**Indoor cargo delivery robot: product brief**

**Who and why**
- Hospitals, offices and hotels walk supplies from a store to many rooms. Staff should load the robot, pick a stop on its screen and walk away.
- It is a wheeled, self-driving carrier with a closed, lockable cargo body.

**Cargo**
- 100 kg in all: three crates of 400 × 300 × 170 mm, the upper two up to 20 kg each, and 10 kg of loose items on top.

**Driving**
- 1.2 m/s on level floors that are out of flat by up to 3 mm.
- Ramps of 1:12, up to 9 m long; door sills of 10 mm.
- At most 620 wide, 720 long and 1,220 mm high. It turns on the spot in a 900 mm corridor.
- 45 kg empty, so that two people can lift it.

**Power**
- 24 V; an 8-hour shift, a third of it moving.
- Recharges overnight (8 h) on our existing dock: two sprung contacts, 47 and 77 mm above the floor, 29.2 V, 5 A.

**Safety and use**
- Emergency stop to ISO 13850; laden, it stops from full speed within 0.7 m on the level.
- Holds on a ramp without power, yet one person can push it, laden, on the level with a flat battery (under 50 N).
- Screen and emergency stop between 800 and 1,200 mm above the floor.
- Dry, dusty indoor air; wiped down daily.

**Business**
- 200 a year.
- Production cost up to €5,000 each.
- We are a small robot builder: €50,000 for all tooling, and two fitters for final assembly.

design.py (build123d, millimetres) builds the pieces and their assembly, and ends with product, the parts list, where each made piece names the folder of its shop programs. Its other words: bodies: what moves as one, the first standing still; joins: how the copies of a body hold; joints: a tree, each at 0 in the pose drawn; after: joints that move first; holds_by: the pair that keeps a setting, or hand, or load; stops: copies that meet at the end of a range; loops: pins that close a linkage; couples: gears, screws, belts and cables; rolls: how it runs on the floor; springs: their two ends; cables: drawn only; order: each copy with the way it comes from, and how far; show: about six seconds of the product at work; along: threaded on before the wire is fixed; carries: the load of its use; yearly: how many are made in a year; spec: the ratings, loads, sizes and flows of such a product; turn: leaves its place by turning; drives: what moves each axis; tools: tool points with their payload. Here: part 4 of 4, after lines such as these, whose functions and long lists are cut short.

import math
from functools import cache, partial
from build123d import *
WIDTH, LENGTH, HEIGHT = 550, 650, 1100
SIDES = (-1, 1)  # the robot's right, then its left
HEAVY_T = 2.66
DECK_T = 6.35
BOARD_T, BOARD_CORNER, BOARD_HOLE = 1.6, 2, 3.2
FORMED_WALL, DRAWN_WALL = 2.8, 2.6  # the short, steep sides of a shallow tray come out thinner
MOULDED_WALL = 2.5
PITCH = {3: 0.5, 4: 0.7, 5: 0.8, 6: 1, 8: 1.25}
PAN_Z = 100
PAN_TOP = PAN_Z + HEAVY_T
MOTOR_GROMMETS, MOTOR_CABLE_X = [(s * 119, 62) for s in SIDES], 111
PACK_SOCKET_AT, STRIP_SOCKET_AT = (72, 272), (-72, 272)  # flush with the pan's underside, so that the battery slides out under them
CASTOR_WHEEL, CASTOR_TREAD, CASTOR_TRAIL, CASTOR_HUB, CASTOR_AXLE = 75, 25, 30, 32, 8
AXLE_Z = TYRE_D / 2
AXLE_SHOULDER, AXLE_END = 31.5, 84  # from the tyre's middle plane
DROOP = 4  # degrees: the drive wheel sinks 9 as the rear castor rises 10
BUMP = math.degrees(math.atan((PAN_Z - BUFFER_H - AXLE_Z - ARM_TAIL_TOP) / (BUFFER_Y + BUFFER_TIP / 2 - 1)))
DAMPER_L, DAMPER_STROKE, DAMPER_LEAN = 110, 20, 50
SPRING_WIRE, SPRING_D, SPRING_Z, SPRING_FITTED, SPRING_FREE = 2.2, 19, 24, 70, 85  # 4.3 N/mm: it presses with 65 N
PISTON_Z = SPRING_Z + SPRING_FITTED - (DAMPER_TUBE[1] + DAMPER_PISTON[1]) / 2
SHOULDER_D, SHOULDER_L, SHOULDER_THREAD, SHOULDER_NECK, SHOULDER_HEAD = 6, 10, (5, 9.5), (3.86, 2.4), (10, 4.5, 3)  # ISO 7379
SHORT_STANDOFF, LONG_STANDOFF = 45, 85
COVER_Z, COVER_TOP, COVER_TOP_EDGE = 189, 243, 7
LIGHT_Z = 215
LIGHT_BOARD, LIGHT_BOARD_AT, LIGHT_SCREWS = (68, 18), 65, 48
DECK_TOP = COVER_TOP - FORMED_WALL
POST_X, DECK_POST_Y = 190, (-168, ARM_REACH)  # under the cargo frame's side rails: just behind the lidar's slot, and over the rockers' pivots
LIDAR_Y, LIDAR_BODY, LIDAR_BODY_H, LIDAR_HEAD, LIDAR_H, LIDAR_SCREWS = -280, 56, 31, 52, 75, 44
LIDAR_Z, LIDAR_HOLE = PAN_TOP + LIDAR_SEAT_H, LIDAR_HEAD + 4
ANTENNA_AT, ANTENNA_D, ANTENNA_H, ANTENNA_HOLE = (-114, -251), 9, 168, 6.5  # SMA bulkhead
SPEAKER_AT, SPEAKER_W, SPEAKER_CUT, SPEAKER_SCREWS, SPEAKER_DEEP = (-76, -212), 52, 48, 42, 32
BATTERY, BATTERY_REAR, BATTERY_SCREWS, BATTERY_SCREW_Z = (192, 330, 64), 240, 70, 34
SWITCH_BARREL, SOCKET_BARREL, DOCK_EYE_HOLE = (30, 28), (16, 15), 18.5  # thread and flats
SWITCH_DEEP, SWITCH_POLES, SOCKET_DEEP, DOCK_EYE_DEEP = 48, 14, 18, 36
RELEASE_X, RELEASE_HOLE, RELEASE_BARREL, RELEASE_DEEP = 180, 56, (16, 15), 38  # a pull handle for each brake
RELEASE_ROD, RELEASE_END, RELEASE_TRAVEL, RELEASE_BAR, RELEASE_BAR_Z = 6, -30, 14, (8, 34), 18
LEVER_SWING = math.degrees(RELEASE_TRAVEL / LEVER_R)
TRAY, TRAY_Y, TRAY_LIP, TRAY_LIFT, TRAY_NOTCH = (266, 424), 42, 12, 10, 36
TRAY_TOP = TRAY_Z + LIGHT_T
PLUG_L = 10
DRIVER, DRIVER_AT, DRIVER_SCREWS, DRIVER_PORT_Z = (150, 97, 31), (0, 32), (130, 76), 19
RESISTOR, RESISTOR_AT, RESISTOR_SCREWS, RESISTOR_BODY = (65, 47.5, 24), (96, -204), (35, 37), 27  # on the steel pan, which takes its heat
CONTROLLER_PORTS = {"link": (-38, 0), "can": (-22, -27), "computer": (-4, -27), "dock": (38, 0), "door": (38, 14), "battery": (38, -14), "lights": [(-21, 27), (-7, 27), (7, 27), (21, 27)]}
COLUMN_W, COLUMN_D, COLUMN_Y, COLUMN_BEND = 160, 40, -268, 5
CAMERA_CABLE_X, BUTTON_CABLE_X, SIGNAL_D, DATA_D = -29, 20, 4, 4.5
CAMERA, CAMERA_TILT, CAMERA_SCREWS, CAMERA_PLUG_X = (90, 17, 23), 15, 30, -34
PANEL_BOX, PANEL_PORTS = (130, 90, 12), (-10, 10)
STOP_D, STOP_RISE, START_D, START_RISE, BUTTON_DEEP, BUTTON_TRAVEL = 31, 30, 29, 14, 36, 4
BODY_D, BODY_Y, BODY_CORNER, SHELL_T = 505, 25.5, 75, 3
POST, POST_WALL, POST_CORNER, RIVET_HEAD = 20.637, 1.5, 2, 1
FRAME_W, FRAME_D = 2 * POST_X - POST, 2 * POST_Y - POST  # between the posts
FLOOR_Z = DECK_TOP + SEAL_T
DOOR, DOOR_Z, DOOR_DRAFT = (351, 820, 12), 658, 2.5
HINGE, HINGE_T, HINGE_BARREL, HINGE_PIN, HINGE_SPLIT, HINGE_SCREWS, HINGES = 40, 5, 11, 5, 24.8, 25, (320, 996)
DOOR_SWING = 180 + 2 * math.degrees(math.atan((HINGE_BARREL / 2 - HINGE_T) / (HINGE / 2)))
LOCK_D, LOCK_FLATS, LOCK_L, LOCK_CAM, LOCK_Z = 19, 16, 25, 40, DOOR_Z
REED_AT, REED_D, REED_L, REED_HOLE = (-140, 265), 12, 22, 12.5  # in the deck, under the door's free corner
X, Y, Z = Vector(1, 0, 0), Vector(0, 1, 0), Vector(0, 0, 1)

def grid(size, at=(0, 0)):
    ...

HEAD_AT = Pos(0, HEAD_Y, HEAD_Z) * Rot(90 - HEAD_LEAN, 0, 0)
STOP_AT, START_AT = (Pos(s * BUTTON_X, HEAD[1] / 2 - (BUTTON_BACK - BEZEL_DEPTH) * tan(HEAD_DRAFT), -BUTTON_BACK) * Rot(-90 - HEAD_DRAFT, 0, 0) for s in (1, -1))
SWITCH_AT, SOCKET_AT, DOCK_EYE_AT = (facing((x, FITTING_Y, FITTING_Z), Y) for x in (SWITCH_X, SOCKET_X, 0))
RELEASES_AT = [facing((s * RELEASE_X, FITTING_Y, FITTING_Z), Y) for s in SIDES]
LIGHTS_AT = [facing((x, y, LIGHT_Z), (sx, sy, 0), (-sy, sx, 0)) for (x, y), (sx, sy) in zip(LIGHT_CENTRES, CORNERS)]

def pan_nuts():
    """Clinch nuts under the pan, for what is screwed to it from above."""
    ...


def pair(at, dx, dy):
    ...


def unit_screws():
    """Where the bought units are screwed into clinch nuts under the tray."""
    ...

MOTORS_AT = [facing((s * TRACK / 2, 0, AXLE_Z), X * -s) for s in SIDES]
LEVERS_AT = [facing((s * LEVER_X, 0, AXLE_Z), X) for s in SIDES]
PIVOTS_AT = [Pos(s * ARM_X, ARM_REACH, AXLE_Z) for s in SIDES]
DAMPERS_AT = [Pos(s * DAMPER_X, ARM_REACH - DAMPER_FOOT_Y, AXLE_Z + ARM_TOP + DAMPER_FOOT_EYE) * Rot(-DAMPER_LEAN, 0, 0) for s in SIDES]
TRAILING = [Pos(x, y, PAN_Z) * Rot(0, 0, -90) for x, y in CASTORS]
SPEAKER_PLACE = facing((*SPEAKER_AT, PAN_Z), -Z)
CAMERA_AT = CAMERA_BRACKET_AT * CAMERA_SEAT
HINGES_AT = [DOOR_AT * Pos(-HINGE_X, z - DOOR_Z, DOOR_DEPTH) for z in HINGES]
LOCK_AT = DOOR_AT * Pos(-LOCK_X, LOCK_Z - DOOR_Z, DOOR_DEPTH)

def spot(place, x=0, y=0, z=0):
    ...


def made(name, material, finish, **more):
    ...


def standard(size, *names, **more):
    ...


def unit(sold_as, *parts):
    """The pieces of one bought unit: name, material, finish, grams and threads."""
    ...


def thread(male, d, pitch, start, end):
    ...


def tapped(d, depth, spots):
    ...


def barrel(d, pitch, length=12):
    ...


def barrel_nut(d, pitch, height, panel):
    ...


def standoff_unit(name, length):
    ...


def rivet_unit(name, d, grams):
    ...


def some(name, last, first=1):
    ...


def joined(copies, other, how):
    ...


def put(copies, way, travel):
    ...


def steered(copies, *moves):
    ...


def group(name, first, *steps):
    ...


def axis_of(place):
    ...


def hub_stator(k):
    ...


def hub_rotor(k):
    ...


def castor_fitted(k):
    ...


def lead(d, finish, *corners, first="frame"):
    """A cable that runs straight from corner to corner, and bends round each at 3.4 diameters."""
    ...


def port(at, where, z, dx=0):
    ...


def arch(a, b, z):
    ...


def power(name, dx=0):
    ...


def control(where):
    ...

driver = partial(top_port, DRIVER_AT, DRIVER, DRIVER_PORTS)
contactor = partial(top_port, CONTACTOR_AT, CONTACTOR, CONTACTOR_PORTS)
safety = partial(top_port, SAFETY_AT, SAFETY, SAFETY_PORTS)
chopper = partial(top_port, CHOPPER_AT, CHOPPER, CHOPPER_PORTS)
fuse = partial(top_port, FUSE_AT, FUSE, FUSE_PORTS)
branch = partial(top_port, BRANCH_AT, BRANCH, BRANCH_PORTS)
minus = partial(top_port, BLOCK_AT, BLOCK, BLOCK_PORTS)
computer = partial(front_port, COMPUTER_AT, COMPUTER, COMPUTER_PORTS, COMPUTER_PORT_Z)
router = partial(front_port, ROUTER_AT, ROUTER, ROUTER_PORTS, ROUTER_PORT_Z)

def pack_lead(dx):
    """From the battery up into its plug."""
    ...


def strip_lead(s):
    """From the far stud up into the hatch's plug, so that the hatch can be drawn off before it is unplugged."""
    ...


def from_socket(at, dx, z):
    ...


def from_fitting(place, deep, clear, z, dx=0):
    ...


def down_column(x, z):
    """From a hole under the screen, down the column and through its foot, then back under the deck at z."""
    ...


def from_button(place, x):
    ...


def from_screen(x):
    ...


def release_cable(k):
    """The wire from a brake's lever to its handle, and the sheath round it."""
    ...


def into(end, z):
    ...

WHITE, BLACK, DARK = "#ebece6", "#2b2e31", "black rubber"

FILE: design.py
STEEL, ALLOY, SHEET_ALLOY, TUBE_ALLOY, FRAME_COAT = "mild steel S235", "aluminium 6061-T6", "aluminium 5052-H32", "aluminium 6063-T6", "dark grey paint"
NAMES = ("right", "left")
CASTOR_NAMES = [f"{end} {side}" for end in ("front", "rear") for side in NAMES]
OUT = axis_of(HEAD_AT)
LIDAR_PORTS = [(s * LIDAR_BODY / 4, LIDAR_Y + LIDAR_BODY / 2 + PLUG_L, LIDAR_Z + LIDAR_BODY_H / 2) for s in SIDES]
RESISTOR_PORT = port(RESISTOR_AT, (RESISTOR[0] / 2, 0), PAN_TOP + RESISTOR[2] / 2)
CAMERA_PORT = spot(CAMERA_AT, CAMERA_PLUG_X, -2, -13)

product = {
    "name": "Indoor cargo delivery robot",
    "yearly": 200,
    "pieces": {
        **made("Chassis pan", STEEL, FRAME_COAT), **made("Battery tub", STEEL, FRAME_COAT), **made("Castor seat", STEEL, FRAME_COAT), **made("Deck post", STEEL, FRAME_COAT),
        **made("Post cap", STEEL, FRAME_COAT), **made("Pivot fork", STEEL, FRAME_COAT), **made("Pan rib", STEEL, FRAME_COAT), **made("Deck", SHEET_ALLOY, "aluminium"),
        **made("Suspension arm", ALLOY, "aluminium"), **made("Castor carrier", SHEET_ALLOY, "aluminium"), **made("Axle clamp", STEEL, "zinc steel"), **made("Pivot pin", "stainless steel 303", "stainless steel"),
        **made("Droop sleeve", "stainless steel 304", "stainless steel"), **made("Column packer", SHEET_ALLOY, "aluminium"), **made("Floor seal", "rubber EPDM", DARK),
        **made("Lidar seat", ALLOY, "aluminium"), **made("Battery bracket", STEEL, "zinc steel"), **made("Battery pad", "foam", "dark grey foam"), **made("Fitting plate", SHEET_ALLOY, "aluminium"),
        **made("Electronics tray", SHEET_ALLOY, "aluminium"), **made("Power board", "FR4", "green"), **made("Controller board", "FR4", "green"), **made("Light board", "FR4", "white"),
        **made("Skirt", "ABS", f"{WHITE} plastic"), **made("Battery hatch", "ABS", f"{WHITE} plastic"), **made("Charging strip", "copper", "nickel"),
        **made("Lower cover", "ABS", f"{BLACK} plastic"), **made("Slot ceiling", "ABS", f"{BLACK} plastic"), **made("Top cover", "ABS", f"{BLACK} plastic"),
        **made("Light lens", "PC", "#8a9db3 plastic"),
        **made("Column foot", SHEET_ALLOY, f"{WHITE} paint"), **made("Column", SHEET_ALLOY, f"{WHITE} paint"), **made("Column back", SHEET_ALLOY, f"{WHITE} paint"),
        **made("Screen mount", SHEET_ALLOY, f"{WHITE} paint"), **made("Camera hood", "ABS", f"{WHITE} plastic"), **made("Camera pane", "acrylic", "#1c1e20 clear"),
        **made("Camera bracket", SHEET_ALLOY, "aluminium"), **made("Screen back", "ABS", f"{WHITE} plastic"), **made("Bezel", "ABS", f"{WHITE} plastic"),
        **made("Screen gasket", "foam", "black foam"), **made("Panel clamp", SHEET_ALLOY, "aluminium"), **made("Cable comb", "rubber EPDM", DARK),
        **made("Cargo floor", SHEET_ALLOY, "aluminium"), **made("Front post", TUBE_ALLOY, "aluminium"), **made("Rear post", TUBE_ALLOY, "aluminium"),
        **made("Side rail", TUBE_ALLOY, "aluminium"), **made("Top rail", TUBE_ALLOY, "aluminium"), **made("Cross rail", TUBE_ALLOY, "aluminium"), **made("Cargo roof", SHEET_ALLOY, "aluminium"), **made("Shelf", SHEET_ALLOY, "aluminium"),
        **made("Cargo shell", "ABS", f"{WHITE} plastic"), **made("Top tray", "ABS", f"{WHITE} plastic"), **made("Door", "ABS", f"{WHITE} plastic"), **made("Door liner", "ABS", f"{WHITE} plastic"),
        **made("Damper lug", STEEL, FRAME_COAT), **made("Damper foot", ALLOY, "aluminium"), **made("Droop pad", "rubber EPDM", DARK),
        **unit("hub servo motor 24 V 150 W, 5 N m rated, 9 N m peak, tyre 140 x 45, with Hall sensors, 1024-line encoder and spring-applied brake 8 N m, 24 V 10 W, with hand release lever and its switch",
               ("Hub axle", "steel", "steel", 150), ("Hub stator", "electrical steel", "dark steel", 640), ("Hub windings", "copper", "copper", 400), ("Hub sensor board", "FR4", "green", 12),
               ("Hub inner race", "bearing steel", "steel", 14), ("Hub outer race", "bearing steel", "steel", 25), ("Hub magnets", "neodymium on steel", "nickel", 240),
               ("Hub rotor", "aluminium", "black paint", 330), ("Hub cover", "aluminium", "black paint", 110), ("Hub tyre", "rubber", DARK, 250),
               ("Brake magnet", "steel", "zinc steel", 420), ("Brake coil", "copper", "copper", 85), ("Brake armature", "steel", "dark steel", 114), ("Brake disc", "phenolic friction lining", "dark grey plastic", 22),
               ("Brake lever", "steel", "zinc steel", 40), ("Brake cable stop", "steel", "zinc steel", 30)),
        **unit("Bowden pull control with T-handle, M16, stroke 14, locked out by a twist", ("Release body", "zinc alloy", "nickel", 32, barrel(RELEASE_BARREL[0], 1)), ("Release handle", "zinc alloy", "red paint", 20),
               ("Release nut", "brass", "nickel", 3, barrel_nut(RELEASE_BARREL[0], 1, 4, HEAVY_T))),
        **unit(f"coil-over oil damper, 120 between eyes of 6, stroke 20, 3 N s/mm up to 400 N, with compression spring 4.3 N/mm, free length {SPRING_FREE}",
               ("Damper body", "aluminium", "black anodised", 28), ("Damper rod", "steel", "chrome", 30), ("Damper spring", "spring steel", "blue paint", 18)),
        **unit("shoulder screw 6 x 10, M5, ISO 7379, 12.9", ("Damper screw", "alloy steel 12.9", "blackened steel", 5.9, thread(True, 5, PITCH[5], (0, 0, -SHOULDER_NECK[1]), (0, 0, -SHOULDER_THREAD[1])))),
        **unit("swivel castor, top plate 77 x 67, 75 x 25 polyurethane, 75 kg",
               ("Castor plate", "zinc steel", "zinc steel", 153), ("Castor fork", "zinc steel", "zinc steel", 194), ("Castor wheel", "rubber", "grey", 87)),
        **unit("LiFePO4 battery pack 25.6 V 25 Ah, 40 A, common port, with protection board, thermistor and charge gauge on CAN",
               ("Battery", "aluminium", "#26466e paint", 5500, *[thread(False, 5, 0.8, (s * BATTERY_SCREWS / 2, 0, BATTERY_SCREW_Z), (s * BATTERY_SCREWS / 2, -10, BATTERY_SCREW_Z)) for s in SIDES])),
        **unit("planar lidar 12 V 4 W, 270 degrees, 25 m, Ethernet", ("Lidar", "aluminium", "#33373b paint", 200, *tapped(3, 8, grid((LIDAR_SCREWS, LIDAR_SCREWS))))),
        **unit("fanless navigation computer 12 V 15 W", ("Computer", "aluminium", "black anodised", 700)),
        **unit("Wi-Fi router 12 V 4 W", ("Router", "steel", "#5a6068 paint", 180)),
        **unit("dual hub servo driver 24 V, 15 A rated and 30 A peak a channel, CAN, with two brake outputs, a quick-stop input, and a safe-torque-off input that cuts motors and brakes", ("Motor driver", "aluminium", "#b0342a paint", 430)),
        **unit("DC contactor 50 A, coil 24 V 3 W with suppressor, with a mirror contact", ("Contactor", "PA6", "grey plastic", 190)),
        **unit("safety relay 12 V 2.5 W, category 3, two channels with cross-fault detection, monitored start, force-guided contacts 6 A: 2 at once and 2 delayed 0.1 s", ("Safety relay", "PA6", "yellow plastic", 220)),
        **unit("brake chopper for a 24 V rail, on at 31 V, 15 A", ("Brake chopper", "aluminium", "black anodised", 70)),
        **unit("aluminium-housed brake resistor 3.3 ohm 100 W, with thermal fuse", ("Brake resistor", "aluminium", "gold anodised", 115)),
        **unit("fuse holder with MIDI fuse 40 A 32 V", ("Fuse holder", "PA6", "black plastic", 45)),
        **unit("fuse holder 2 ways, with blade fuses 10 A 32 V", ("Branch fuse holder", "PA6", "black plastic", 40)),
        **unit("keyed panel socket and plug, 2 poles 45 A and 2 signal poles", ("Pack socket", "PA6", "yellow plastic", 11), ("Pack plug", "PA6", "yellow plastic", 9)),
        **unit("keyed panel socket and plug, 2 poles 15 A", ("Strip socket", "PA6", "yellow plastic", 4), ("Strip plug", "PA6", "yellow plastic", 3)),
        **unit("reed switch M12, 1 NO, 5 V", ("Door sensor", "PA6", "black plastic", 5, barrel(REED_D, 1)), ("Door sensor nut", "PA6", "black plastic", 1, barrel_nut(REED_D, 1, 4, DECK_T))),
        **unit("neodymium block magnet 15 x 10 x 5, N42", ("Door magnet", "neodymium", "nickel", 5.6)),
        **unit("distribution terminal block 4 ways, 80 A", ("Minus block", "PA6", "blue plastic", 50)),
        **unit("loudspeaker 2 inch on a square frame, 4 ohm, 5 W", ("Speaker", "zinc steel", "black paint", 106)),
        **unit("depth camera 5 V 2 W, USB", ("Depth camera", "aluminium", "black anodised", 55, *tapped(3, 6, pair((0, 0), CAMERA_SCREWS, 0)))),
        **unit("Android panel computer with touch screen 10.1 inch, 12 V 8 W, Ethernet", ("Touch screen", "glass", "#53565e paint", 520)),
        **unit("rod antenna 2.4 and 5 GHz on an SMA bulkhead", ("Antenna", "TPE", "black plastic", 22, barrel(6.35, 0.706)), ("Antenna nut", "brass", "brass", 0.5, barrel_nut(6.35, 0.706, 2.5, FORMED_WALL))),
        **unit("emergency stop button 16 mm, 31 mm head, twist release, 2 NC, 3 A, with locating lug", ("Stop button body", "PA6", "#b0283c plastic", 10, barrel(16, 1)), ("Stop button head", "PA6", "#b0283c plastic", 7),
               ("Stop button nut", "PA6", "grey plastic", 1.5, barrel_nut(16, 1, 4, MOULDED_WALL))),
        **unit("push button 22 mm, momentary, raised, 1 NO, 5 A", ("Start button body", "PA6", "#2e2426 plastic", 20, barrel(22, 1)), ("Start button cap", "PC", "#5c1c24 plastic", 3),
               ("Start button nut", "PA6", "grey plastic", 3, barrel_nut(22, 1, 4, MOULDED_WALL))),
        **unit("rotary battery switch 50 A 32 V, for a 30 mm hole with flats", ("Main switch body", "PA6", "black plastic", 60, barrel(SWITCH_BARREL[0], 1.5)), ("Main switch knob", "PA6", "red plastic", 7),
               ("Main switch nut", "PA6", "black plastic", 4, barrel_nut(SWITCH_BARREL[0], 1.5, 5, HEAVY_T))),
        **unit("charging socket GX16, 3 pins, 7 A, with dust cap", ("Charging socket", "zinc alloy", "nickel", 12, barrel(SOCKET_BARREL[0], 1)), ("Charging socket cap", "rubber", DARK, 2),
               ("Charging socket nut", "brass", "nickel", 2, barrel_nut(SOCKET_BARREL[0], 1, 3, HEAVY_T))),
        **unit("infrared dock sensor M18, 5 V", ("Dock sensor", "PC", "black plastic", 14, barrel(18, 1)), ("Dock sensor nut", "PA6", "black plastic", 2, barrel_nut(18, 1, 4, HEAVY_T))),
        **unit("torque hinge 40 x 40, left, 0.5 N m, for M4", ("Hinge fixed leaf", "zinc die-cast", "black powder coated", 32.5), ("Hinge moving leaf", "zinc die-cast", "black powder coated", 26.6),
               ("Hinge pin", "stainless steel 303", "stainless steel", 6)),
        **unit("quarter-turn key lock, barrel 19 x 25, with screwed cam 40", ("Lock barrel", "zinc die-cast", "chrome", 24.8, barrel(LOCK_D, 1, LOCK_L)), ("Lock plug", "zinc die-cast", "chrome", 22),
               ("Lock cam", "zinc steel", "zinc steel", 13), ("Lock nut", "zinc steel", "zinc steel", 3.2, barrel_nut(LOCK_D, 1, 3, FORMED_WALL))),
        **unit("flanged composite bush 12 x 14 x 12, flange 20", ("Bush", "mild steel strip with sintered bronze and PTFE lining", "tin-plated steel", 4.88)),
        **unit("shaft circlip DIN 471 12 x 1, groove 11.5 x 1.1", ("Circlip", "spring steel", "blackened spring steel", 0.5)),
        **unit("large or penny washer ISO7093 M8, 24 x 2, zinc steel", ("Droop washer", "zinc steel", "zinc steel", 6.2)),
        **unit("rubber foot 20 x 15, screw hole M4, 9 kg", ("Buffer", "rubber", DARK, 4.8)),
        **unit("push-in cable grommet, hole 32, bore 27, panel to 3", ("Grommet", "rubber", DARK, 2.9)),
        **unit("hole plug 12 mm, flat head 15.5, panel 0.8 to 3.2", ("Access plug", "pa66", "white plastic", 0.64)),
        **unit("shim ring 12 x 18 x 0.5, steel, DIN 988", ("Shim", "steel strip, cold rolled", "steel", 0.555)),
        **standoff_unit("Tray standoff", TRAY_LIFT), **standoff_unit("Short standoff", SHORT_STANDOFF), **standoff_unit("Long standoff", LONG_STANDOFF),
        **rivet_unit("Shelf nut", 5, 1.96), **rivet_unit("Shell nut", 4, 1.38),
        **standard("ISO7380 M8x16", "Castor bolt"), **standard("ISO7380 M6x20", "Foot bolt"), **standard("ISO7380 M6x16", "Body bolt"), **standard("ISO7380 M6x8", "Bracket bolt"),
        **standard("ISO7380 M5x40", "Damper foot screw"), **standard("ISO7380 M5x16", "Shelf screw"), **standard("ISO7380 M5x10", "Battery screw"), **standard("ISO7380 M4x16", "Shell screw"), **standard("ISO7380 M4x12", "Hatch screw", "Fitting screw"),
        **standard("ISO7380 M4x10", "Buffer screw", "Mount screw", "Neck screw", "Floor screw"), **standard("ISO7380 M4x8", "Tray screw", "Unit screw", "Resistor screw", "Skirt screw", "Top cover screw", "Column screw"),
        **standard("ISO7380 M4x8", "Top screw", finish=f"{WHITE} paint"), **standard("ISO7380 M4x8", "Lower cover screw", finish="blackened steel"), **standard("ISO7380 M3x6", "Speaker screw", "Board screw", "Camera screw", "Socket screw"),
        **standard("ISO4762 M8x80", "Droop bolt"), **standard("ISO4762 M6x25", "Carrier screw"), **standard("ISO4762 M4x16", "Lidar seat screw"), **standard("ISO4762 M3x12", "Lidar screw"),
        **standard("ISO10642 M6x25", "Clamp screw"), **standard("ISO10642 M5x12", "Deck screw"), **standard("ISO10642 M4x20", "Hinge screw"), **standard("ISO10642 M4x16", "Door screw"),
        **standard("TAPPING 4.2x13", "Hood screw"), **standard("TAPPING 2.9x9.5", "Light screw", "Housing screw", "Panel screw"),
        **standard("ISO7040 M8", "Droop nut"), **standard("ISO10511 M4", "Strip nut", "Door nut"), **standard("ISO4035 M4", "Lug nut"), **standard("CLINCH M6", "Tub nut"), **standard("CLINCH M3", "Speaker nut"),
        **standard("CLINCH M4", "Pan nut", "Buffer nut", "Hatch nut", "Unit nut", "Column nut", "Mount nut", "Roof nut"),
        **standard("STANDOFF M3x8", "Board standoff"), **standard("STUD M4x16", "Strip stud"), **standard("FOOT 10x3", "Door bumper"),
    },
    "bodies": {
        "frame": ["Chassis pan-1"],
        **{f"{side} arm": [f"Suspension arm-{k}", f"Axle clamp-{k}", *some("Bush", 2 * k, 2 * k - 1), *some("Clamp screw", 4 * k, 4 * k - 3), *hub_stator(k),
                           f"Castor carrier-{k}", *some("Carrier screw", 4 * k, 4 * k - 3), f"Castor plate-{k + 2}", *some("Castor bolt", 4 * k + 8, 4 * k + 5),
                           f"Damper foot-{k}", *some("Damper foot screw", 2 * k, 2 * k - 1), f"Damper screw-{2 * k}"] for k, side in enumerate(NAMES, 1)},
        **{f"{side} {body}": [f"{piece}-{k}"] for k, side in enumerate(NAMES, 1)
           for body, piece in (("damper", "Damper body"), ("damper rod", "Damper rod"), ("brake lever", "Brake lever"), ("release", "Release handle"))},
        **{f"{side} wheel": hub_rotor(k) for k, side in enumerate(NAMES, 1)},
        **{f"{name} fork": [f"Castor fork-{k}"] for k, name in enumerate(CASTOR_NAMES, 1)},
        **{f"{name} roller": [f"Castor wheel-{k}"] for k, name in enumerate(CASTOR_NAMES, 1)},
        "door": ["Door-1", "Door liner-1", "Door magnet-1", *some("Hinge moving leaf", 2), *some("Door screw", 4), *some("Door nut", 4), "Lock barrel-1", "Lock nut-1"],
        "lock": ["Lock plug-1", "Lock cam-1"], "stop": ["Stop button head-1"], "start": ["Start button cap-1"], "switch": ["Main switch knob-1"],
    },
    "joins": [
        # MIG stitch welds on the steel frame; TIG on the aluminium column and cargo frame
        *joined(["Battery tub-1", *some("Pan rib", 2), *some("Castor seat", 2), *some("Deck post", 4, 3), *some("Pivot fork", 2)], "Chassis pan-1", "weld"), *joined(some("Deck post", 2), some("Castor seat", 2), "weld"),
        *joined(some("Post cap", 4), some("Deck post", 4), "weld"), *joined(some("Pan rib", 2) + some("Damper lug", 2), 2 * some("Deck post", 4, 3), "weld"), ["Column-1", "Column foot-1", "weld"],
        *[join for rail in ("Side rail", "Top rail") for end in ("Front post", "Rear post") for join in joined(some(rail, 2), some(end, 2), "weld")],
        *[[f"Cross rail-{low + i}", side, "weld"] for low, rail in ((1, "Side rail"), (3, "Top rail")) for i in (0, 1) for side in some(rail, 2)],
        *joined(some("Top rail", 2) + some("Cross rail", 4, 3), "Cargo roof-1", "weld"),
        *joined(some("Bush", 4), sorted(2 * some("Suspension arm", 2)), "press"), *joined(some("Pivot pin", 2), some("Pivot fork", 2), "press"), *joined(some("Droop pad", 2), some("Droop sleeve", 2), "press"),
        *joined(some("Circlip", 2), some("Pivot pin", 2), "snap"), *joined(some("Grommet", 2), "Chassis pan-1", "snap"), *joined(some("Access plug", 6), "Cargo shell-1", "snap"), ["Cable comb-1", "Column foot-1", "press"],
        # Self-clinching nuts, studs and standoffs: the sheet flows into a groove in each shank
        *joined(some("Pan nut", len(pan_nuts())) + some("Buffer nut", 2) + some("Speaker nut", 4) + some("Hatch nut", 4), "Chassis pan-1", "press"),
        *joined(some("Tub nut", 2), "Battery tub-1", "press"), *joined(some("Board standoff", 10) + some("Unit nut", len(unit_screws())), "Electronics tray-1", "press"),
        *joined(some("Strip stud", 4), sorted(2 * some("Charging strip", 2)), "press"), *joined(some("Column nut", 10), "Column-1", "press"),
        *joined(some("Mount nut", 4), "Screen mount-1", "press"), *joined(some("Roof nut", 4), "Cargo roof-1", "press"),
        # Rivet nuts are upset behind the tube's wall
        *joined(some("Shelf nut", 8), sorted(2 * some("Front post", 2)) + sorted(2 * some("Rear post", 2)), "crimp"), *joined(some("Shell nut", 10), sorted(5 * some("Rear post", 2)), "crimp"),
        # The plastics are cemented; pad, gasket, seal and bumpers are self-adhesive
        *joined(some("Light lens", 4), "Top cover-1", "glue"), ["Slot ceiling-1", "Lower cover-1", "glue"], ["Camera pane-1", "Camera hood-1", "glue"],
        ["Door liner-1", "Door-1", "glue"], ["Door magnet-1", "Door liner-1", "glue"], ["Floor seal-1", "Cargo floor-1", "glue"],
        ["Battery pad-1", "Battery tub-1", "glue"], ["Screen gasket-1", "Bezel-1", "glue"], *joined(some("Door bumper", 2), some("Shelf", 2), "glue"),
    ],
    "joints": [
        # The floor sets each rocker, and its spring presses the drive wheel down: half of the empty weight lies on the drive wheels, and two fifths of the loaded one.
        # Where a warped floor leaves one front castor in the air, each drive wheel keeps 100 N. The range follows the foot and the crest of a 1:12 ramp.
        # Forward the body stands on the fixed castors. Rearward its weight holds it, and the dampers and rubber stops catch it.
        # With full load the robot takes a step of 4 from rest, one of 6 at a crawl, and one of 10 or a bevelled threshold of 13 from 0.3 m/s
        *[{"name": f"{side} suspension", "type": "hinge", "on": "frame", "moves": f"{side} arm", "at": spot(place), "axis": -X, "range": [-DROOP, BUMP]} for side, place in zip(NAMES, PIVOTS_AT)],
        *[{"name": f"{side} damper eye", "type": "hinge", "on": "frame", "moves": f"{side} damper", "at": spot(place, 0, 0, DAMPER_L), "axis": X} for side, place in zip(NAMES, DAMPERS_AT)],
        *[{"name": f"{side} damper stroke", "type": "slide", "on": f"{side} damper", "moves": f"{side} damper rod", "at": spot(place, 0, 0, PISTON_Z), "axis": axis_of(place),
           "range": [-DAMPER_STROKE / 2, DAMPER_STROKE / 2]} for side, place in zip(NAMES, DAMPERS_AT)],
        *[{"name": f"{side} brake release", "type": "slide", "on": "frame", "moves": f"{side} release", "at": spot(place), "axis": Y, "range": [0, RELEASE_TRAVEL],
           "holds_by": [f"Release body-{k}", f"Release handle-{k}"]} for k, (side, place) in enumerate(zip(NAMES, RELEASES_AT), 1)],
        *[{"name": f"{side} brake lever", "type": "hinge", "on": f"{side} arm", "moves": f"{side} brake lever", "at": spot(place), "axis": -X, "range": [0, LEVER_SWING]} for side, place in zip(NAMES, LEVERS_AT)],
        *[{"name": f"{side} drive", "type": "hinge", "on": f"{side} arm", "moves": f"{side} wheel", "at": spot(place), "axis": X} for side, place in zip(NAMES, MOTORS_AT)],
        *[{"name": f"{name} swivel", "type": "hinge", "on": body, "moves": f"{name} fork", "at": spot(place), "axis": Z}
          for name, place, body in zip(CASTOR_NAMES, TRAILING, ("frame", "frame", "right arm", "left arm"))],
        *[{"name": f"{name} castor", "type": "hinge", "on": f"{name} fork", "moves": f"{name} roller", "at": spot(place, -CASTOR_TRAIL, 0, CASTOR_WHEEL / 2 - PAN_Z), "axis": X} for name, place in zip(CASTOR_NAMES, TRAILING)],
        {"name": "door", "type": "hinge", "on": "frame", "moves": "door", "at": spot(HINGES_AT[0], 0, 0, HINGE_BARREL / 2), "axis": -Z, "range": [0, DOOR_SWING], "after": {"lock": 90},
         "holds_by": ["Hinge fixed leaf-1", "Hinge moving leaf-1"]},
        {"name": "lock", "type": "hinge", "on": "door", "moves": "lock", "at": spot(LOCK_AT), "axis": Y, "range": [0, 90], "holds_by": ["Lock barrel-1", "Lock plug-1"]},
        {"name": "emergency stop", "type": "slide", "on": "frame", "moves": "stop", "at": spot(HEAD_AT * STOP_AT), "axis": -axis_of(HEAD_AT * STOP_AT), "range": [0, BUTTON_TRAVEL]},
        {"name": "start", "type": "slide", "on": "frame", "moves": "start", "at": spot(HEAD_AT * START_AT), "axis": -axis_of(HEAD_AT * START_AT), "range": [0, BUTTON_TRAVEL]},
        {"name": "main switch", "type": "hinge", "on": "frame", "moves": "switch", "at": spot(SWITCH_AT), "axis": axis_of(SWITCH_AT), "range": [0, 90]},
    ],
    "stops": [
        *[{"joint": f"{side} suspension", "at": at, "between": [f"Suspension arm-{k}", f"{stop}-{k}"]} for k, side in enumerate(NAMES, 1) for at, stop in ((-DROOP, "Droop pad"), (BUMP, "Buffer"))],
        {"joint": "door", "at": 0, "between": ["Door liner-1", "Door bumper-1"]}, {"joint": "door", "at": DOOR_SWING, "between": ["Hinge moving leaf-1", "Hinge fixed leaf-1"]},
    ],
    "loops": [{"between": [f"{side} damper rod", f"{side} arm"], "at": spot(place), "axis": X} for side, place in zip(NAMES, DAMPERS_AT)],
    "springs": [{"copy": f"Damper spring-{k}", "from": [f"{side} damper rod", spot(place, 0, 0, SPRING_Z)], "to": [f"{side} damper", spot(place, 0, 0, SPRING_Z + SPRING_FITTED)]}
                for k, (side, place) in enumerate(zip(NAMES, DAMPERS_AT), 1)],
    "couples": [{"follows": f"{side} brake lever", "drive": f"{side} brake release", "ratio": LEVER_SWING / RELEASE_TRAVEL, "cable": True} for side in NAMES],
    # Direct drive: 982 degrees a second is 1.2 m/s. Without current the two brakes hold 229 N at the tyres; a 1:12 ramp asks 123 N of them with full load.
    # The controller speeds up by 0.5 m/s2 at most, and keeps to 0.6 m/s on ramps, to 0.3 m/s over sills and to 0.15 m/s backward
    "drives": [{"joint": f"{side} drive", "by": [f"Hub stator-{k}", f"Hub magnets-{k}"], "rated": 5, "peak": 9, "speed": 982, "brake": True} for k, side in enumerate(NAMES, 1)],
    "rolls": {"along": -Y, "wheels": [*[[f"{side} drive", f"Hub tyre-{k}"] for k, side in enumerate(NAMES, 1)], *[[f"{name} castor", f"Castor wheel-{k}"] for k, name in enumerate(CASTOR_NAMES, 1)]]},
    "tools": [{"on": "Cargo floor-1", "at": [0, BODY_Y, FLOOR_Z + HEAVY_T], "payload_kg": 100}],
    "carries": [{"on": ["Cargo floor-1"], "newtons": 1000}, {"on": ["Shelf-1"], "newtons": 200}, {"on": ["Shelf-2"], "newtons": 200}, {"on": ["Top tray-1"], "newtons": 100}],
    # Rail 25.6 V, 40 A: battery, its plug in the pan, fuse, main switch, contactor, motor driver (2 x 17 A peak); back through the minus block. Wires 6 mm2.
    # Rail 25.6 V, 5 A: from the contactor's live side in 6 mm2 to a 10 A branch fuse, and on in 1.5 mm2 to the power board, which feeds the safety relay's contacts through a 1 A fuse.
    # Two rails 12 V, 3 A each, from the power board: one for the computer (with the camera on USB and the speaker), one for lidar, router, screen, safety relay and the four light boards.
    # Rail 5 V, 1 A, over the link cable: controller board, dock sensor and door sensor.
    # Charge 29.2 V, 5 A: strips or socket, diodes and fuse on the power board, the second branch fuse, the main fuse, the battery's one port; back through the minus block.
    # Motors: one cable each carries three phases, brake (24 V, 0.42 A), release switch, Hall sensors, encoder and thermistor to the driver, which takes CAN from the controller board.
    # Brakes: the driver lifts them from its own supply, behind the contactor. They close at standstill, and whenever contactor, fuse, main switch or battery cuts out.
    # Hand release: the two red handles at the rear, pulled and twisted, hold the brakes off without any current, so that the robot can be pushed. The levers' switches then bar driving.
    # Braking energy: what the pack doesn't take, the chopper on the driver's rail sends to the resistor, 290 W at 31 V, whether contactor, main switch and fuse are closed or not.
    # Stop button: each of its two contacts is a channel of the safety relay, which trips on either, and on a short between them or to minus, and stays off if they disagree.
    # At once the relay opens the driver's quick-stop input and tells the controller board. After 0.1 s one contact drops the contactor and another the driver's safe-torque-off input,
    # and the brakes close. From 1.2 m/s on a dry, level floor the loaded robot should stand within 0.62 m, even if the driver has failed.
    # Start button: in series with the contactor's mirror contact, it resets the relay as it is let go, so a welded contactor or a stuck button bars the restart.
    # Controller board: it reads the battery's charge over CAN, and doesn't drive while the door is open or the hand charger's plug bridges the socket's third pin to minus.
    # Screen: it runs the operator's program itself, and talks to the computer through the router.
    # The harness is tied to the tray, and each strip's wire ends in a ring lug between two nuts; ties and lugs are not drawn
    "cables": [
        *[lead(7.5, DARK, spot(place, 0, 0, AXLE_END), (s * MOTOR_CABLE_X, 0, AXLE_Z), (s * MOTOR_CABLE_X, y, AXLE_Z), (s * MOTOR_CABLE_X, y, TRAY_TOP + DRIVER_PORT_Z),
               (s * (DRIVER[0] / 2 + PLUG_L), y, TRAY_TOP + DRIVER_PORT_Z), first=f"{side} arm") for s, side, place, (x, y) in zip(SIDES, NAMES, MOTORS_AT, MOTOR_GROMMETS)],  # motors and brakes
        lead(5, DARK, *pack_lead(-7)), lead(3.5, "violet rubber", *pack_lead(0)), lead(5, "red rubber", *pack_lead(7)),
        lead(3, DARK, *strip_lead(-1)), lead(3, "red rubber", *strip_lead(1)),
        lead(5, "red rubber", *from_socket(PACK_SOCKET_AT, 7, 180), *into(fuse("in"), 180)),
        lead(5, "red rubber", *from_fitting(SWITCH_AT, SWITCH_DEEP, 20, 200, SWITCH_POLES / 2), *into(fuse("out"), 200)),
        lead(5, "red rubber", *from_fitting(SWITCH_AT, SWITCH_DEEP, 20, 208, -SWITCH_POLES / 2), *into(contactor("in"), 208)),
        lead(5, "red rubber", *into(contactor("out"), 192)[::-1], (38, 140, 192), *into(driver("plus"), 192)),
        lead(5, DARK, *from_socket(PACK_SOCKET_AT, -7, 200), *into(minus("battery"), 200)),
        lead(3.5, "violet rubber", *from_socket(PACK_SOCKET_AT, 0, 222), (140, 140, 222), *into(control("battery"), 222)),  # charge gauge
        lead(5, DARK, *arch(minus("driver"), driver("minus"), 184)),
        lead(5, "red rubber", *arch(contactor("board"), branch("live"), 192)),
        lead(3, "red rubber", *arch(branch("supply"), power("supply", -3.6), 172)),
        lead(3, DARK, *arch(minus("board"), power("supply", 3.6), 166)),
        lead(4, "grey rubber", *arch(contactor("coil"), safety("contactor"), 198)),  # coil and mirror contact
        lead(4, "grey rubber", *arch(power("safety"), safety("board"), 198)),
        *[lead(5, finish, *arch(driver(f"chopper {pole}"), chopper(pole), 176)) for pole, finish in (("plus", "red rubber"), ("minus", DARK))],
        lead(5, "white rubber", *into(chopper("resistor"), 172)[::-1], (150, -20, 172), (150, RESISTOR_PORT[1], 172), (150, *RESISTOR_PORT[1:]), RESISTOR_PORT),
        *release_cable(0), *release_cable(1),
        lead(3, "red rubber", *arch(power("charge", -2.5), branch("charge"), 164)),
        lead(3, DARK, *arch(power("charge", 2.5), minus("charge"), 164)),
        lead(5, "red rubber", *arch(branch("pack"), fuse("charge"), 216)),
        *[lead(3, finish, *from_socket(STRIP_SOCKET_AT, -3 * s, z), *into(power("strips", -2 * s), z)) for s, finish, z in ((-1, DARK, 178), (1, "red rubber", 182))],
        lead(3, "grey rubber", (*REED_AT, DECK_TOP - REED_L), (*REED_AT, 204), (REED_AT[0], 174, 204), (control("door")[0], 174, 204), *into(control("door"), 204)),
        lead(4, DARK, *from_fitting(SOCKET_AT, SOCKET_DEEP, 18, 200), *into(power("socket"), 200)),
        lead(3.5, "grey rubber", *from_fitting(DOCK_EYE_AT, DOCK_EYE_DEEP, 13, 226), *into(control("dock"), 226)),
        lead(5, "grey rubber", *arch(power("link"), control("link"), 156)),
        lead(3.5, "yellow rubber", *arch(safety("driver"), driver("enable"), 192)),  # quick stop and safe torque off
        lead(4, "violet rubber", *arch(control("can"), driver("can"), 174)),
        lead(4, "grey rubber", *into(control("computer"), 168)[::-1], (control("computer")[0], 20, 168), *computer("controller", 168)),
        lead(4, DARK, *into(power("computer"), 174)[::-1], *computer("power", 174)),
        lead(4, DARK, *into(power("lidar"), 180)[::-1], (LIDAR_PORTS[1][0], -194, 180), (LIDAR_PORTS[1][0], -194, LIDAR_PORTS[1][2]), LIDAR_PORTS[1]),
        lead(4, DARK, *into(power("router"), 187)[::-1], *router("power", 187)),
        lead(5, "blue rubber", LIDAR_PORTS[0], (LIDAR_PORTS[0][0], -220, LIDAR_PORTS[0][2]), *computer("lidar")),
        lead(5, "blue rubber", *computer("router")[::-1], *router("computer")),
        lead(4, "grey rubber", spot(SPEAKER_PLACE, 0, 23, 8 - SPEAKER_DEEP), spot(SPEAKER_PLACE, 0, 37, 8 - SPEAKER_DEEP), spot(SPEAKER_PLACE, -28, 37, 8 - SPEAKER_DEEP), *computer("speaker")),
        lead(3, DARK, (*ANTENNA_AT, COVER_TOP - 12), (*ANTENNA_AT, 201), (ANTENNA_AT[0] + 40, -230, 201), (60, -230, 201), *router("antenna", 201)),
        lead(SIGNAL_D, DARK, *from_screen(PANEL_PORTS[0]), *down_column(PANEL_PORTS[0], 208)[1:], (PANEL_PORTS[0], -120, 208), *into(power("screen"), 208)),

        lead(DATA_D, "blue rubber", *from_screen(PANEL_PORTS[1]), *down_column(PANEL_PORTS[1], 208)[1:], *router("screen", 208)),
        lead(SIGNAL_D, "yellow rubber", *from_button(STOP_AT, BUTTON_CABLE_X), *down_column(BUTTON_CABLE_X, 220), *into(safety("stop"), 220)),
        lead(SIGNAL_D, "grey rubber", *from_button(START_AT, -BUTTON_CABLE_X), *down_column(-BUTTON_CABLE_X, 226), *into(safety("start"), 226)),
        lead(SIGNAL_D, DARK, CAMERA_PORT, spot(CAMERA_AT, CAMERA_PLUG_X, -20, -13), (CAMERA_CABLE_X, COLUMN_Y, 600), *down_column(CAMERA_CABLE_X, 214)[2:], *computer("camera", 214)),
        *[lead(4, "white rubber", spot(LIGHTS_AT[k], 0, 0, LIGHT_BOARD_AT - BOARD_T), spot(LIGHTS_AT[k], 0, 0, run), (*via, LIGHT_Z), *into(control(where), LIGHT_Z))
          for (k, run, via), where in zip(((0, -70, (-145, 125)), (2, 38, (-222, 195)), (3, 38, (222, 195)), (1, -70, (145, 110))), CONTROLLER_PORTS["lights"])],
    ],
    # The steel frame is coated once its last cap is on, and the column once it has its foot. Screws that bear on metal take thread locker, those near ABS have a nylon patch.
    # The axle clamps are drawn down evenly to 3 N m, and the lidar is levelled with shim foil under its seat
    "order": [
        {"put": ["Chassis pan-1"]}, put(some("Pan nut", len(pan_nuts())), -Z, 30), put(some("Buffer nut", 2) + some("Speaker nut", 4), Z, 20), put(some("Hatch nut", 4), -Y, 20),
        group("tub", "Battery tub-1", put(some("Tub nut", 2), -Z, 20)), put("@tub", -Z, 80), put(some("Pivot fork", 2), -Z, 80),
        *[step for k in (1, 2) for step in (group(f"front post {k}", f"Castor seat-{k}", put(f"Deck post-{k}", Z, 30)), put(f"@front post {k}", Z, 30))],
        put(some("Deck post", 4, 3), Z, 50), put(some("Pan rib", 2), Z, 40), *[put(f"Damper lug-{k}", X * -s, 30) for k, s in enumerate(SIDES, 1)], put(some("Post cap", 4), Z, 30), put(some("Grommet", 2), Z, 30),
        put(["Pack socket-1", "Strip socket-1"], Z, 30), put(some("Socket screw", 4), Z, 30), put(some("Buffer", 2), -Z, 40), put(some("Buffer screw", 2), -Z, 40),
        *castor_fitted(1), *castor_fitted(2),
        *[step for k, s in enumerate(SIDES, 1) for step in (
            group(f"wheel unit {k}", f"Suspension arm-{k}", put(f"Bush-{2 * k - 1}", -X, 20), put(f"Bush-{2 * k}", X, 20),
                  put(f"Damper foot-{k}", Z, 30), put(some("Damper foot screw", 2 * k, 2 * k - 1), -Z, 50), put([*hub_stator(k), *hub_rotor(k), f"Brake lever-{k}"], Z, 100),
                  put(f"Axle clamp-{k}", Z, 80), put(some("Clamp screw", 4 * k, 4 * k - 3), Z, 80),
                  put(f"Castor carrier-{k}", Z, 30), put(some("Carrier screw", 4 * k, 4 * k - 3), Z, 40), *castor_fitted(k + 2)),
            put(f"@wheel unit {k}", -Z, 160), put(some("Shim", 2 * k, 2 * k - 1), -Z, 80), put(f"Pivot pin-{k}", X * s, 140), put(f"Circlip-{k}", X * -s, 12),
            put([f"Damper body-{k}", f"Damper rod-{k}", f"Damper spring-{k}"], X * -s, 40), put(some("Damper screw", 2 * k, 2 * k - 1), X * -s, 30))],
        put(some("Droop sleeve", 2), -Z, 130), put(some("Droop pad", 2), -Z, 50), put(some("Droop washer", 2), -Z, 50), put(some("Droop bolt", 2), -Z, 160), put(some("Droop nut", 2), Z, 30),
        put("Speaker-1", -Z, 140), put(some("Speaker screw", 4), -Z, 110), put("Brake resistor-1", Z, 40), put(some("Resistor screw", 4), Z, 40),
        group("lidar", "Lidar seat-1", put("Lidar-1", Z, 30), put(some("Lidar screw", 4), -Z, 30)), put("@lidar", Z, 60), put(some("Lidar seat screw", 4), Z, 100),
        put(some("Tray standoff", 6), Z, 30),
        group("electronics", "Electronics tray-1", put(some("Board standoff", 10) + some("Unit nut", len(unit_screws())), -Z, 20),
              put(["Computer-1", "Router-1", "Motor driver-1", "Contactor-1", "Safety relay-1", "Brake chopper-1", "Fuse holder-1", "Branch fuse holder-1", "Minus block-1"], Z, 40),
              put(some("Unit screw", len(unit_screws())), Z, 70), put(["Power board-1", "Controller board-1"], Z, 60), put(some("Board screw", 10), Z, 60)),
        put("@electronics", Z, 140), put(some("Tray screw", 6), Z, 70), put("Battery pad-1", Y, 420),
        group("battery", "Battery bracket-1", put("Battery-1", -Y, 60), put(some("Battery screw", 2), Y, 50)),
        put("@battery", Y, 420), put(some("Bracket bolt", 2), Z, 160), steered(["Pack plug-1", "Strip plug-1"], Z * -12, Y * 80),
        put("Skirt-1", Z, 220), put(some("Skirt screw", 6) + some("Short standoff", 2) + some("Long standoff", 4), Z, 40),
        *[group(f"strip {k}", f"Charging strip-{k}", put(some("Strip stud", 2 * k, 2 * k - 1), Y, 25)) for k in (1, 2)],
        group("hatch", "Battery hatch-1", put("@strip 1", Y, 25), put("@strip 2", Y, 25), put(some("Lug nut", 2), -Y, 20), put(some("Strip nut", 4), -Y, 20)), put("@hatch", Y, 30), put(some("Hatch screw", 4), Y, 25),
        group("fittings", "Fitting plate-1",
              put(["Main switch body-1", "Main switch knob-1"], axis_of(SWITCH_AT), 60), put("Main switch nut-1", -axis_of(SWITCH_AT), 60),
              put(["Charging socket-1", "Charging socket cap-1"], axis_of(SOCKET_AT), 30), put("Charging socket nut-1", -axis_of(SOCKET_AT), 30),
              put("Dock sensor-1", axis_of(DOCK_EYE_AT), 50), put("Dock sensor nut-1", -axis_of(DOCK_EYE_AT), 50),
              *[put([f"Release body-{k}", f"Release handle-{k}"], Y, 50) for k in (1, 2)], put(some("Release nut", 2), -Y, 50)),
        put("@fittings", Z, 100), put(some("Fitting screw", 2), Z, 90), group("lower cover", "Lower cover-1", put("Slot ceiling-1", Z, 20)),
        put("@lower cover", Z, 140), put(some("Lower cover screw", 6), Z, 70),
        group("camera", "Camera bracket-1", put("Depth camera-1", axis_of(CAMERA_AT), 40), put(some("Camera screw", 2), -axis_of(CAMERA_AT), 30)),
        group("hood", "Camera hood-1", put("Camera pane-1", Y, 40)),
        group("mount", "Screen mount-1", put(some("Mount nut", 4), Y, 15)),
        group("screen", "Bezel-1", put("Screen gasket-1", -OUT, 20), put("Touch screen-1", -OUT, 30), put(some("Panel clamp", 4), -OUT, 20), put(some("Panel screw", 4), -OUT, 20)),
        group("housing", "Screen back-1", put(["Stop button body-1", "Stop button head-1"], axis_of(HEAD_AT * STOP_AT), 50), put("Stop button nut-1", -axis_of(HEAD_AT * STOP_AT), 45),
              put(["Start button body-1", "Start button cap-1"], axis_of(HEAD_AT * START_AT), 50), put("Start button nut-1", -axis_of(HEAD_AT * START_AT), 45),
              put("@mount", Y, 20), put(some("Neck screw", 4), -Y, 80), put("@screen", OUT, 40), put(some("Housing screw", 6), -OUT, 60)),
        group("column", "Column-1", put(some("Column nut", 10), -Y, 10), put("Column foot-1", -Z, 20), put("Cable comb-1", -Z, 20), put("@camera", Z, 60), put("@hood", -Y, 40), put(some("Hood screw", 2), Y, 60),
              put("@housing", Y, 90), put(some("Mount screw", 4), Y, 20), put("Column back-1", Y, 20), put(some("Column screw", 6), Y, 20)),
        group("top", "Top cover-1", *[put(f"Light lens-{k}", axis_of(place), 30) for k, place in enumerate(LIGHTS_AT, 1)], put("Deck-1", -Z, 60), put(some("Top cover screw", 6), Z, 20),
              *[step for k, place in enumerate(LIGHTS_AT, 1) for step in (put(f"Light board-{k}", -axis_of(place), 30), put(some("Light screw", 2 * k, 2 * k - 1), -axis_of(place), 30))],
              put("Antenna-1", Z, 30), put("Antenna nut-1", -Z, 60), put("Door sensor-1", Z, 40), put("Door sensor nut-1", -Z, 60),
              put("Column packer-1", Z, 30), put("@column", Z, 30), put(some("Foot bolt", 4), -Z, 60)),
        put("@top", Z, 80), put(some("Deck screw", 8), Z, 30),
        *[group(f"side frame {k}", f"Front post-{k}", put([f"Side rail-{k}", f"Top rail-{k}"], Y, 30), put(f"Rear post-{k}", Y, 30)) for k in (1, 2)],
        group("roof", "Cargo roof-1", put(some("Roof nut", 4), -Z, 30)),
        group("cargo body", "@side frame 1", put(some("Cross rail", 4), X, 30), put("@side frame 2", X, 30), put("@roof", Z, 40),
              put(some("Shelf nut", 4), Y, 30), put(some("Shelf nut", 8, 5), -Y, 30), put(some("Shell nut", 10), Y, 20), put(some("Shelf", 2), X, 560),
              put(some("Shelf screw", 4), Y, 30), put(some("Shelf screw", 8, 5), -Y, 30), put(some("Door bumper", 2), Y, 40),
              put("Cargo shell-1", Z, 850), put(some("Shell screw", 6), Y, 25), put("Top tray-1", Z, 40), put(some("Top screw", 4), Z, 40)),
        put("@cargo body", Z, 850), *[steered(some("Body bolt", 4)[k::2], Z * 50, X * -s * 60, Y * BODY_D) for k, s in enumerate(SIDES)], put(some("Access plug", 6), Y, BODY_D),
        group("floor", "Cargo floor-1", put("Floor seal-1", -Z, 20)), steered("@floor", Z * 40, Y * BODY_D), steered(some("Floor screw", 12), Z * 50, Y * BODY_D),
        group("liner", "Door liner-1", put("Door magnet-1", Y, 20)),
        group("door", "Door-1", put("@liner", -Y, 20),
              *[put([f"Hinge fixed leaf-{k}", f"Hinge moving leaf-{k}", f"Hinge pin-{k}"], Y, 20) for k in (1, 2)], put(some("Door screw", 4), Y, 25), put(some("Door nut", 4), -Y, 30),
              put(["Lock barrel-1", "Lock plug-1"], Y, 40), put("Lock nut-1", -Y, 40), put("Lock cam-1", -Y, 20)),
        {**steered("@door", X * 11, Y * 60), "turn": {"at": [POST / 2 - POST_X, BODY_Y + FRAME_D / 2, DOOR_Z], "axis": Z, "angle": 5}}, put(some("Hinge screw", 4), Y, 30),
    ],
    "show": [
        {"light": True, "seconds": 0.3}, {"move": {"start": BUTTON_TRAVEL}, "seconds": 0.2}, {"move": {"start": 0}, "seconds": 0.2},
        {"move": {"roll": 700}, "seconds": 2},
        {"move": {"lock": 90}, "seconds": 0.3}, {"move": {"door": 110}, "seconds": 0.9}, {"move": {"door": 0}, "seconds": 0.8}, {"move": {"lock": 0}, "seconds": 0.3},
        {"move": {f"{name} swivel": 180 for name in CASTOR_NAMES}, "seconds": 0.4}, {"move": {"roll": 0}, "seconds": 1.4},
    ],
    "spec": {"size": [WIDTH, LENGTH, HEIGHT], "grams": 45000, "volts": 24, "run_hours": 8},
}
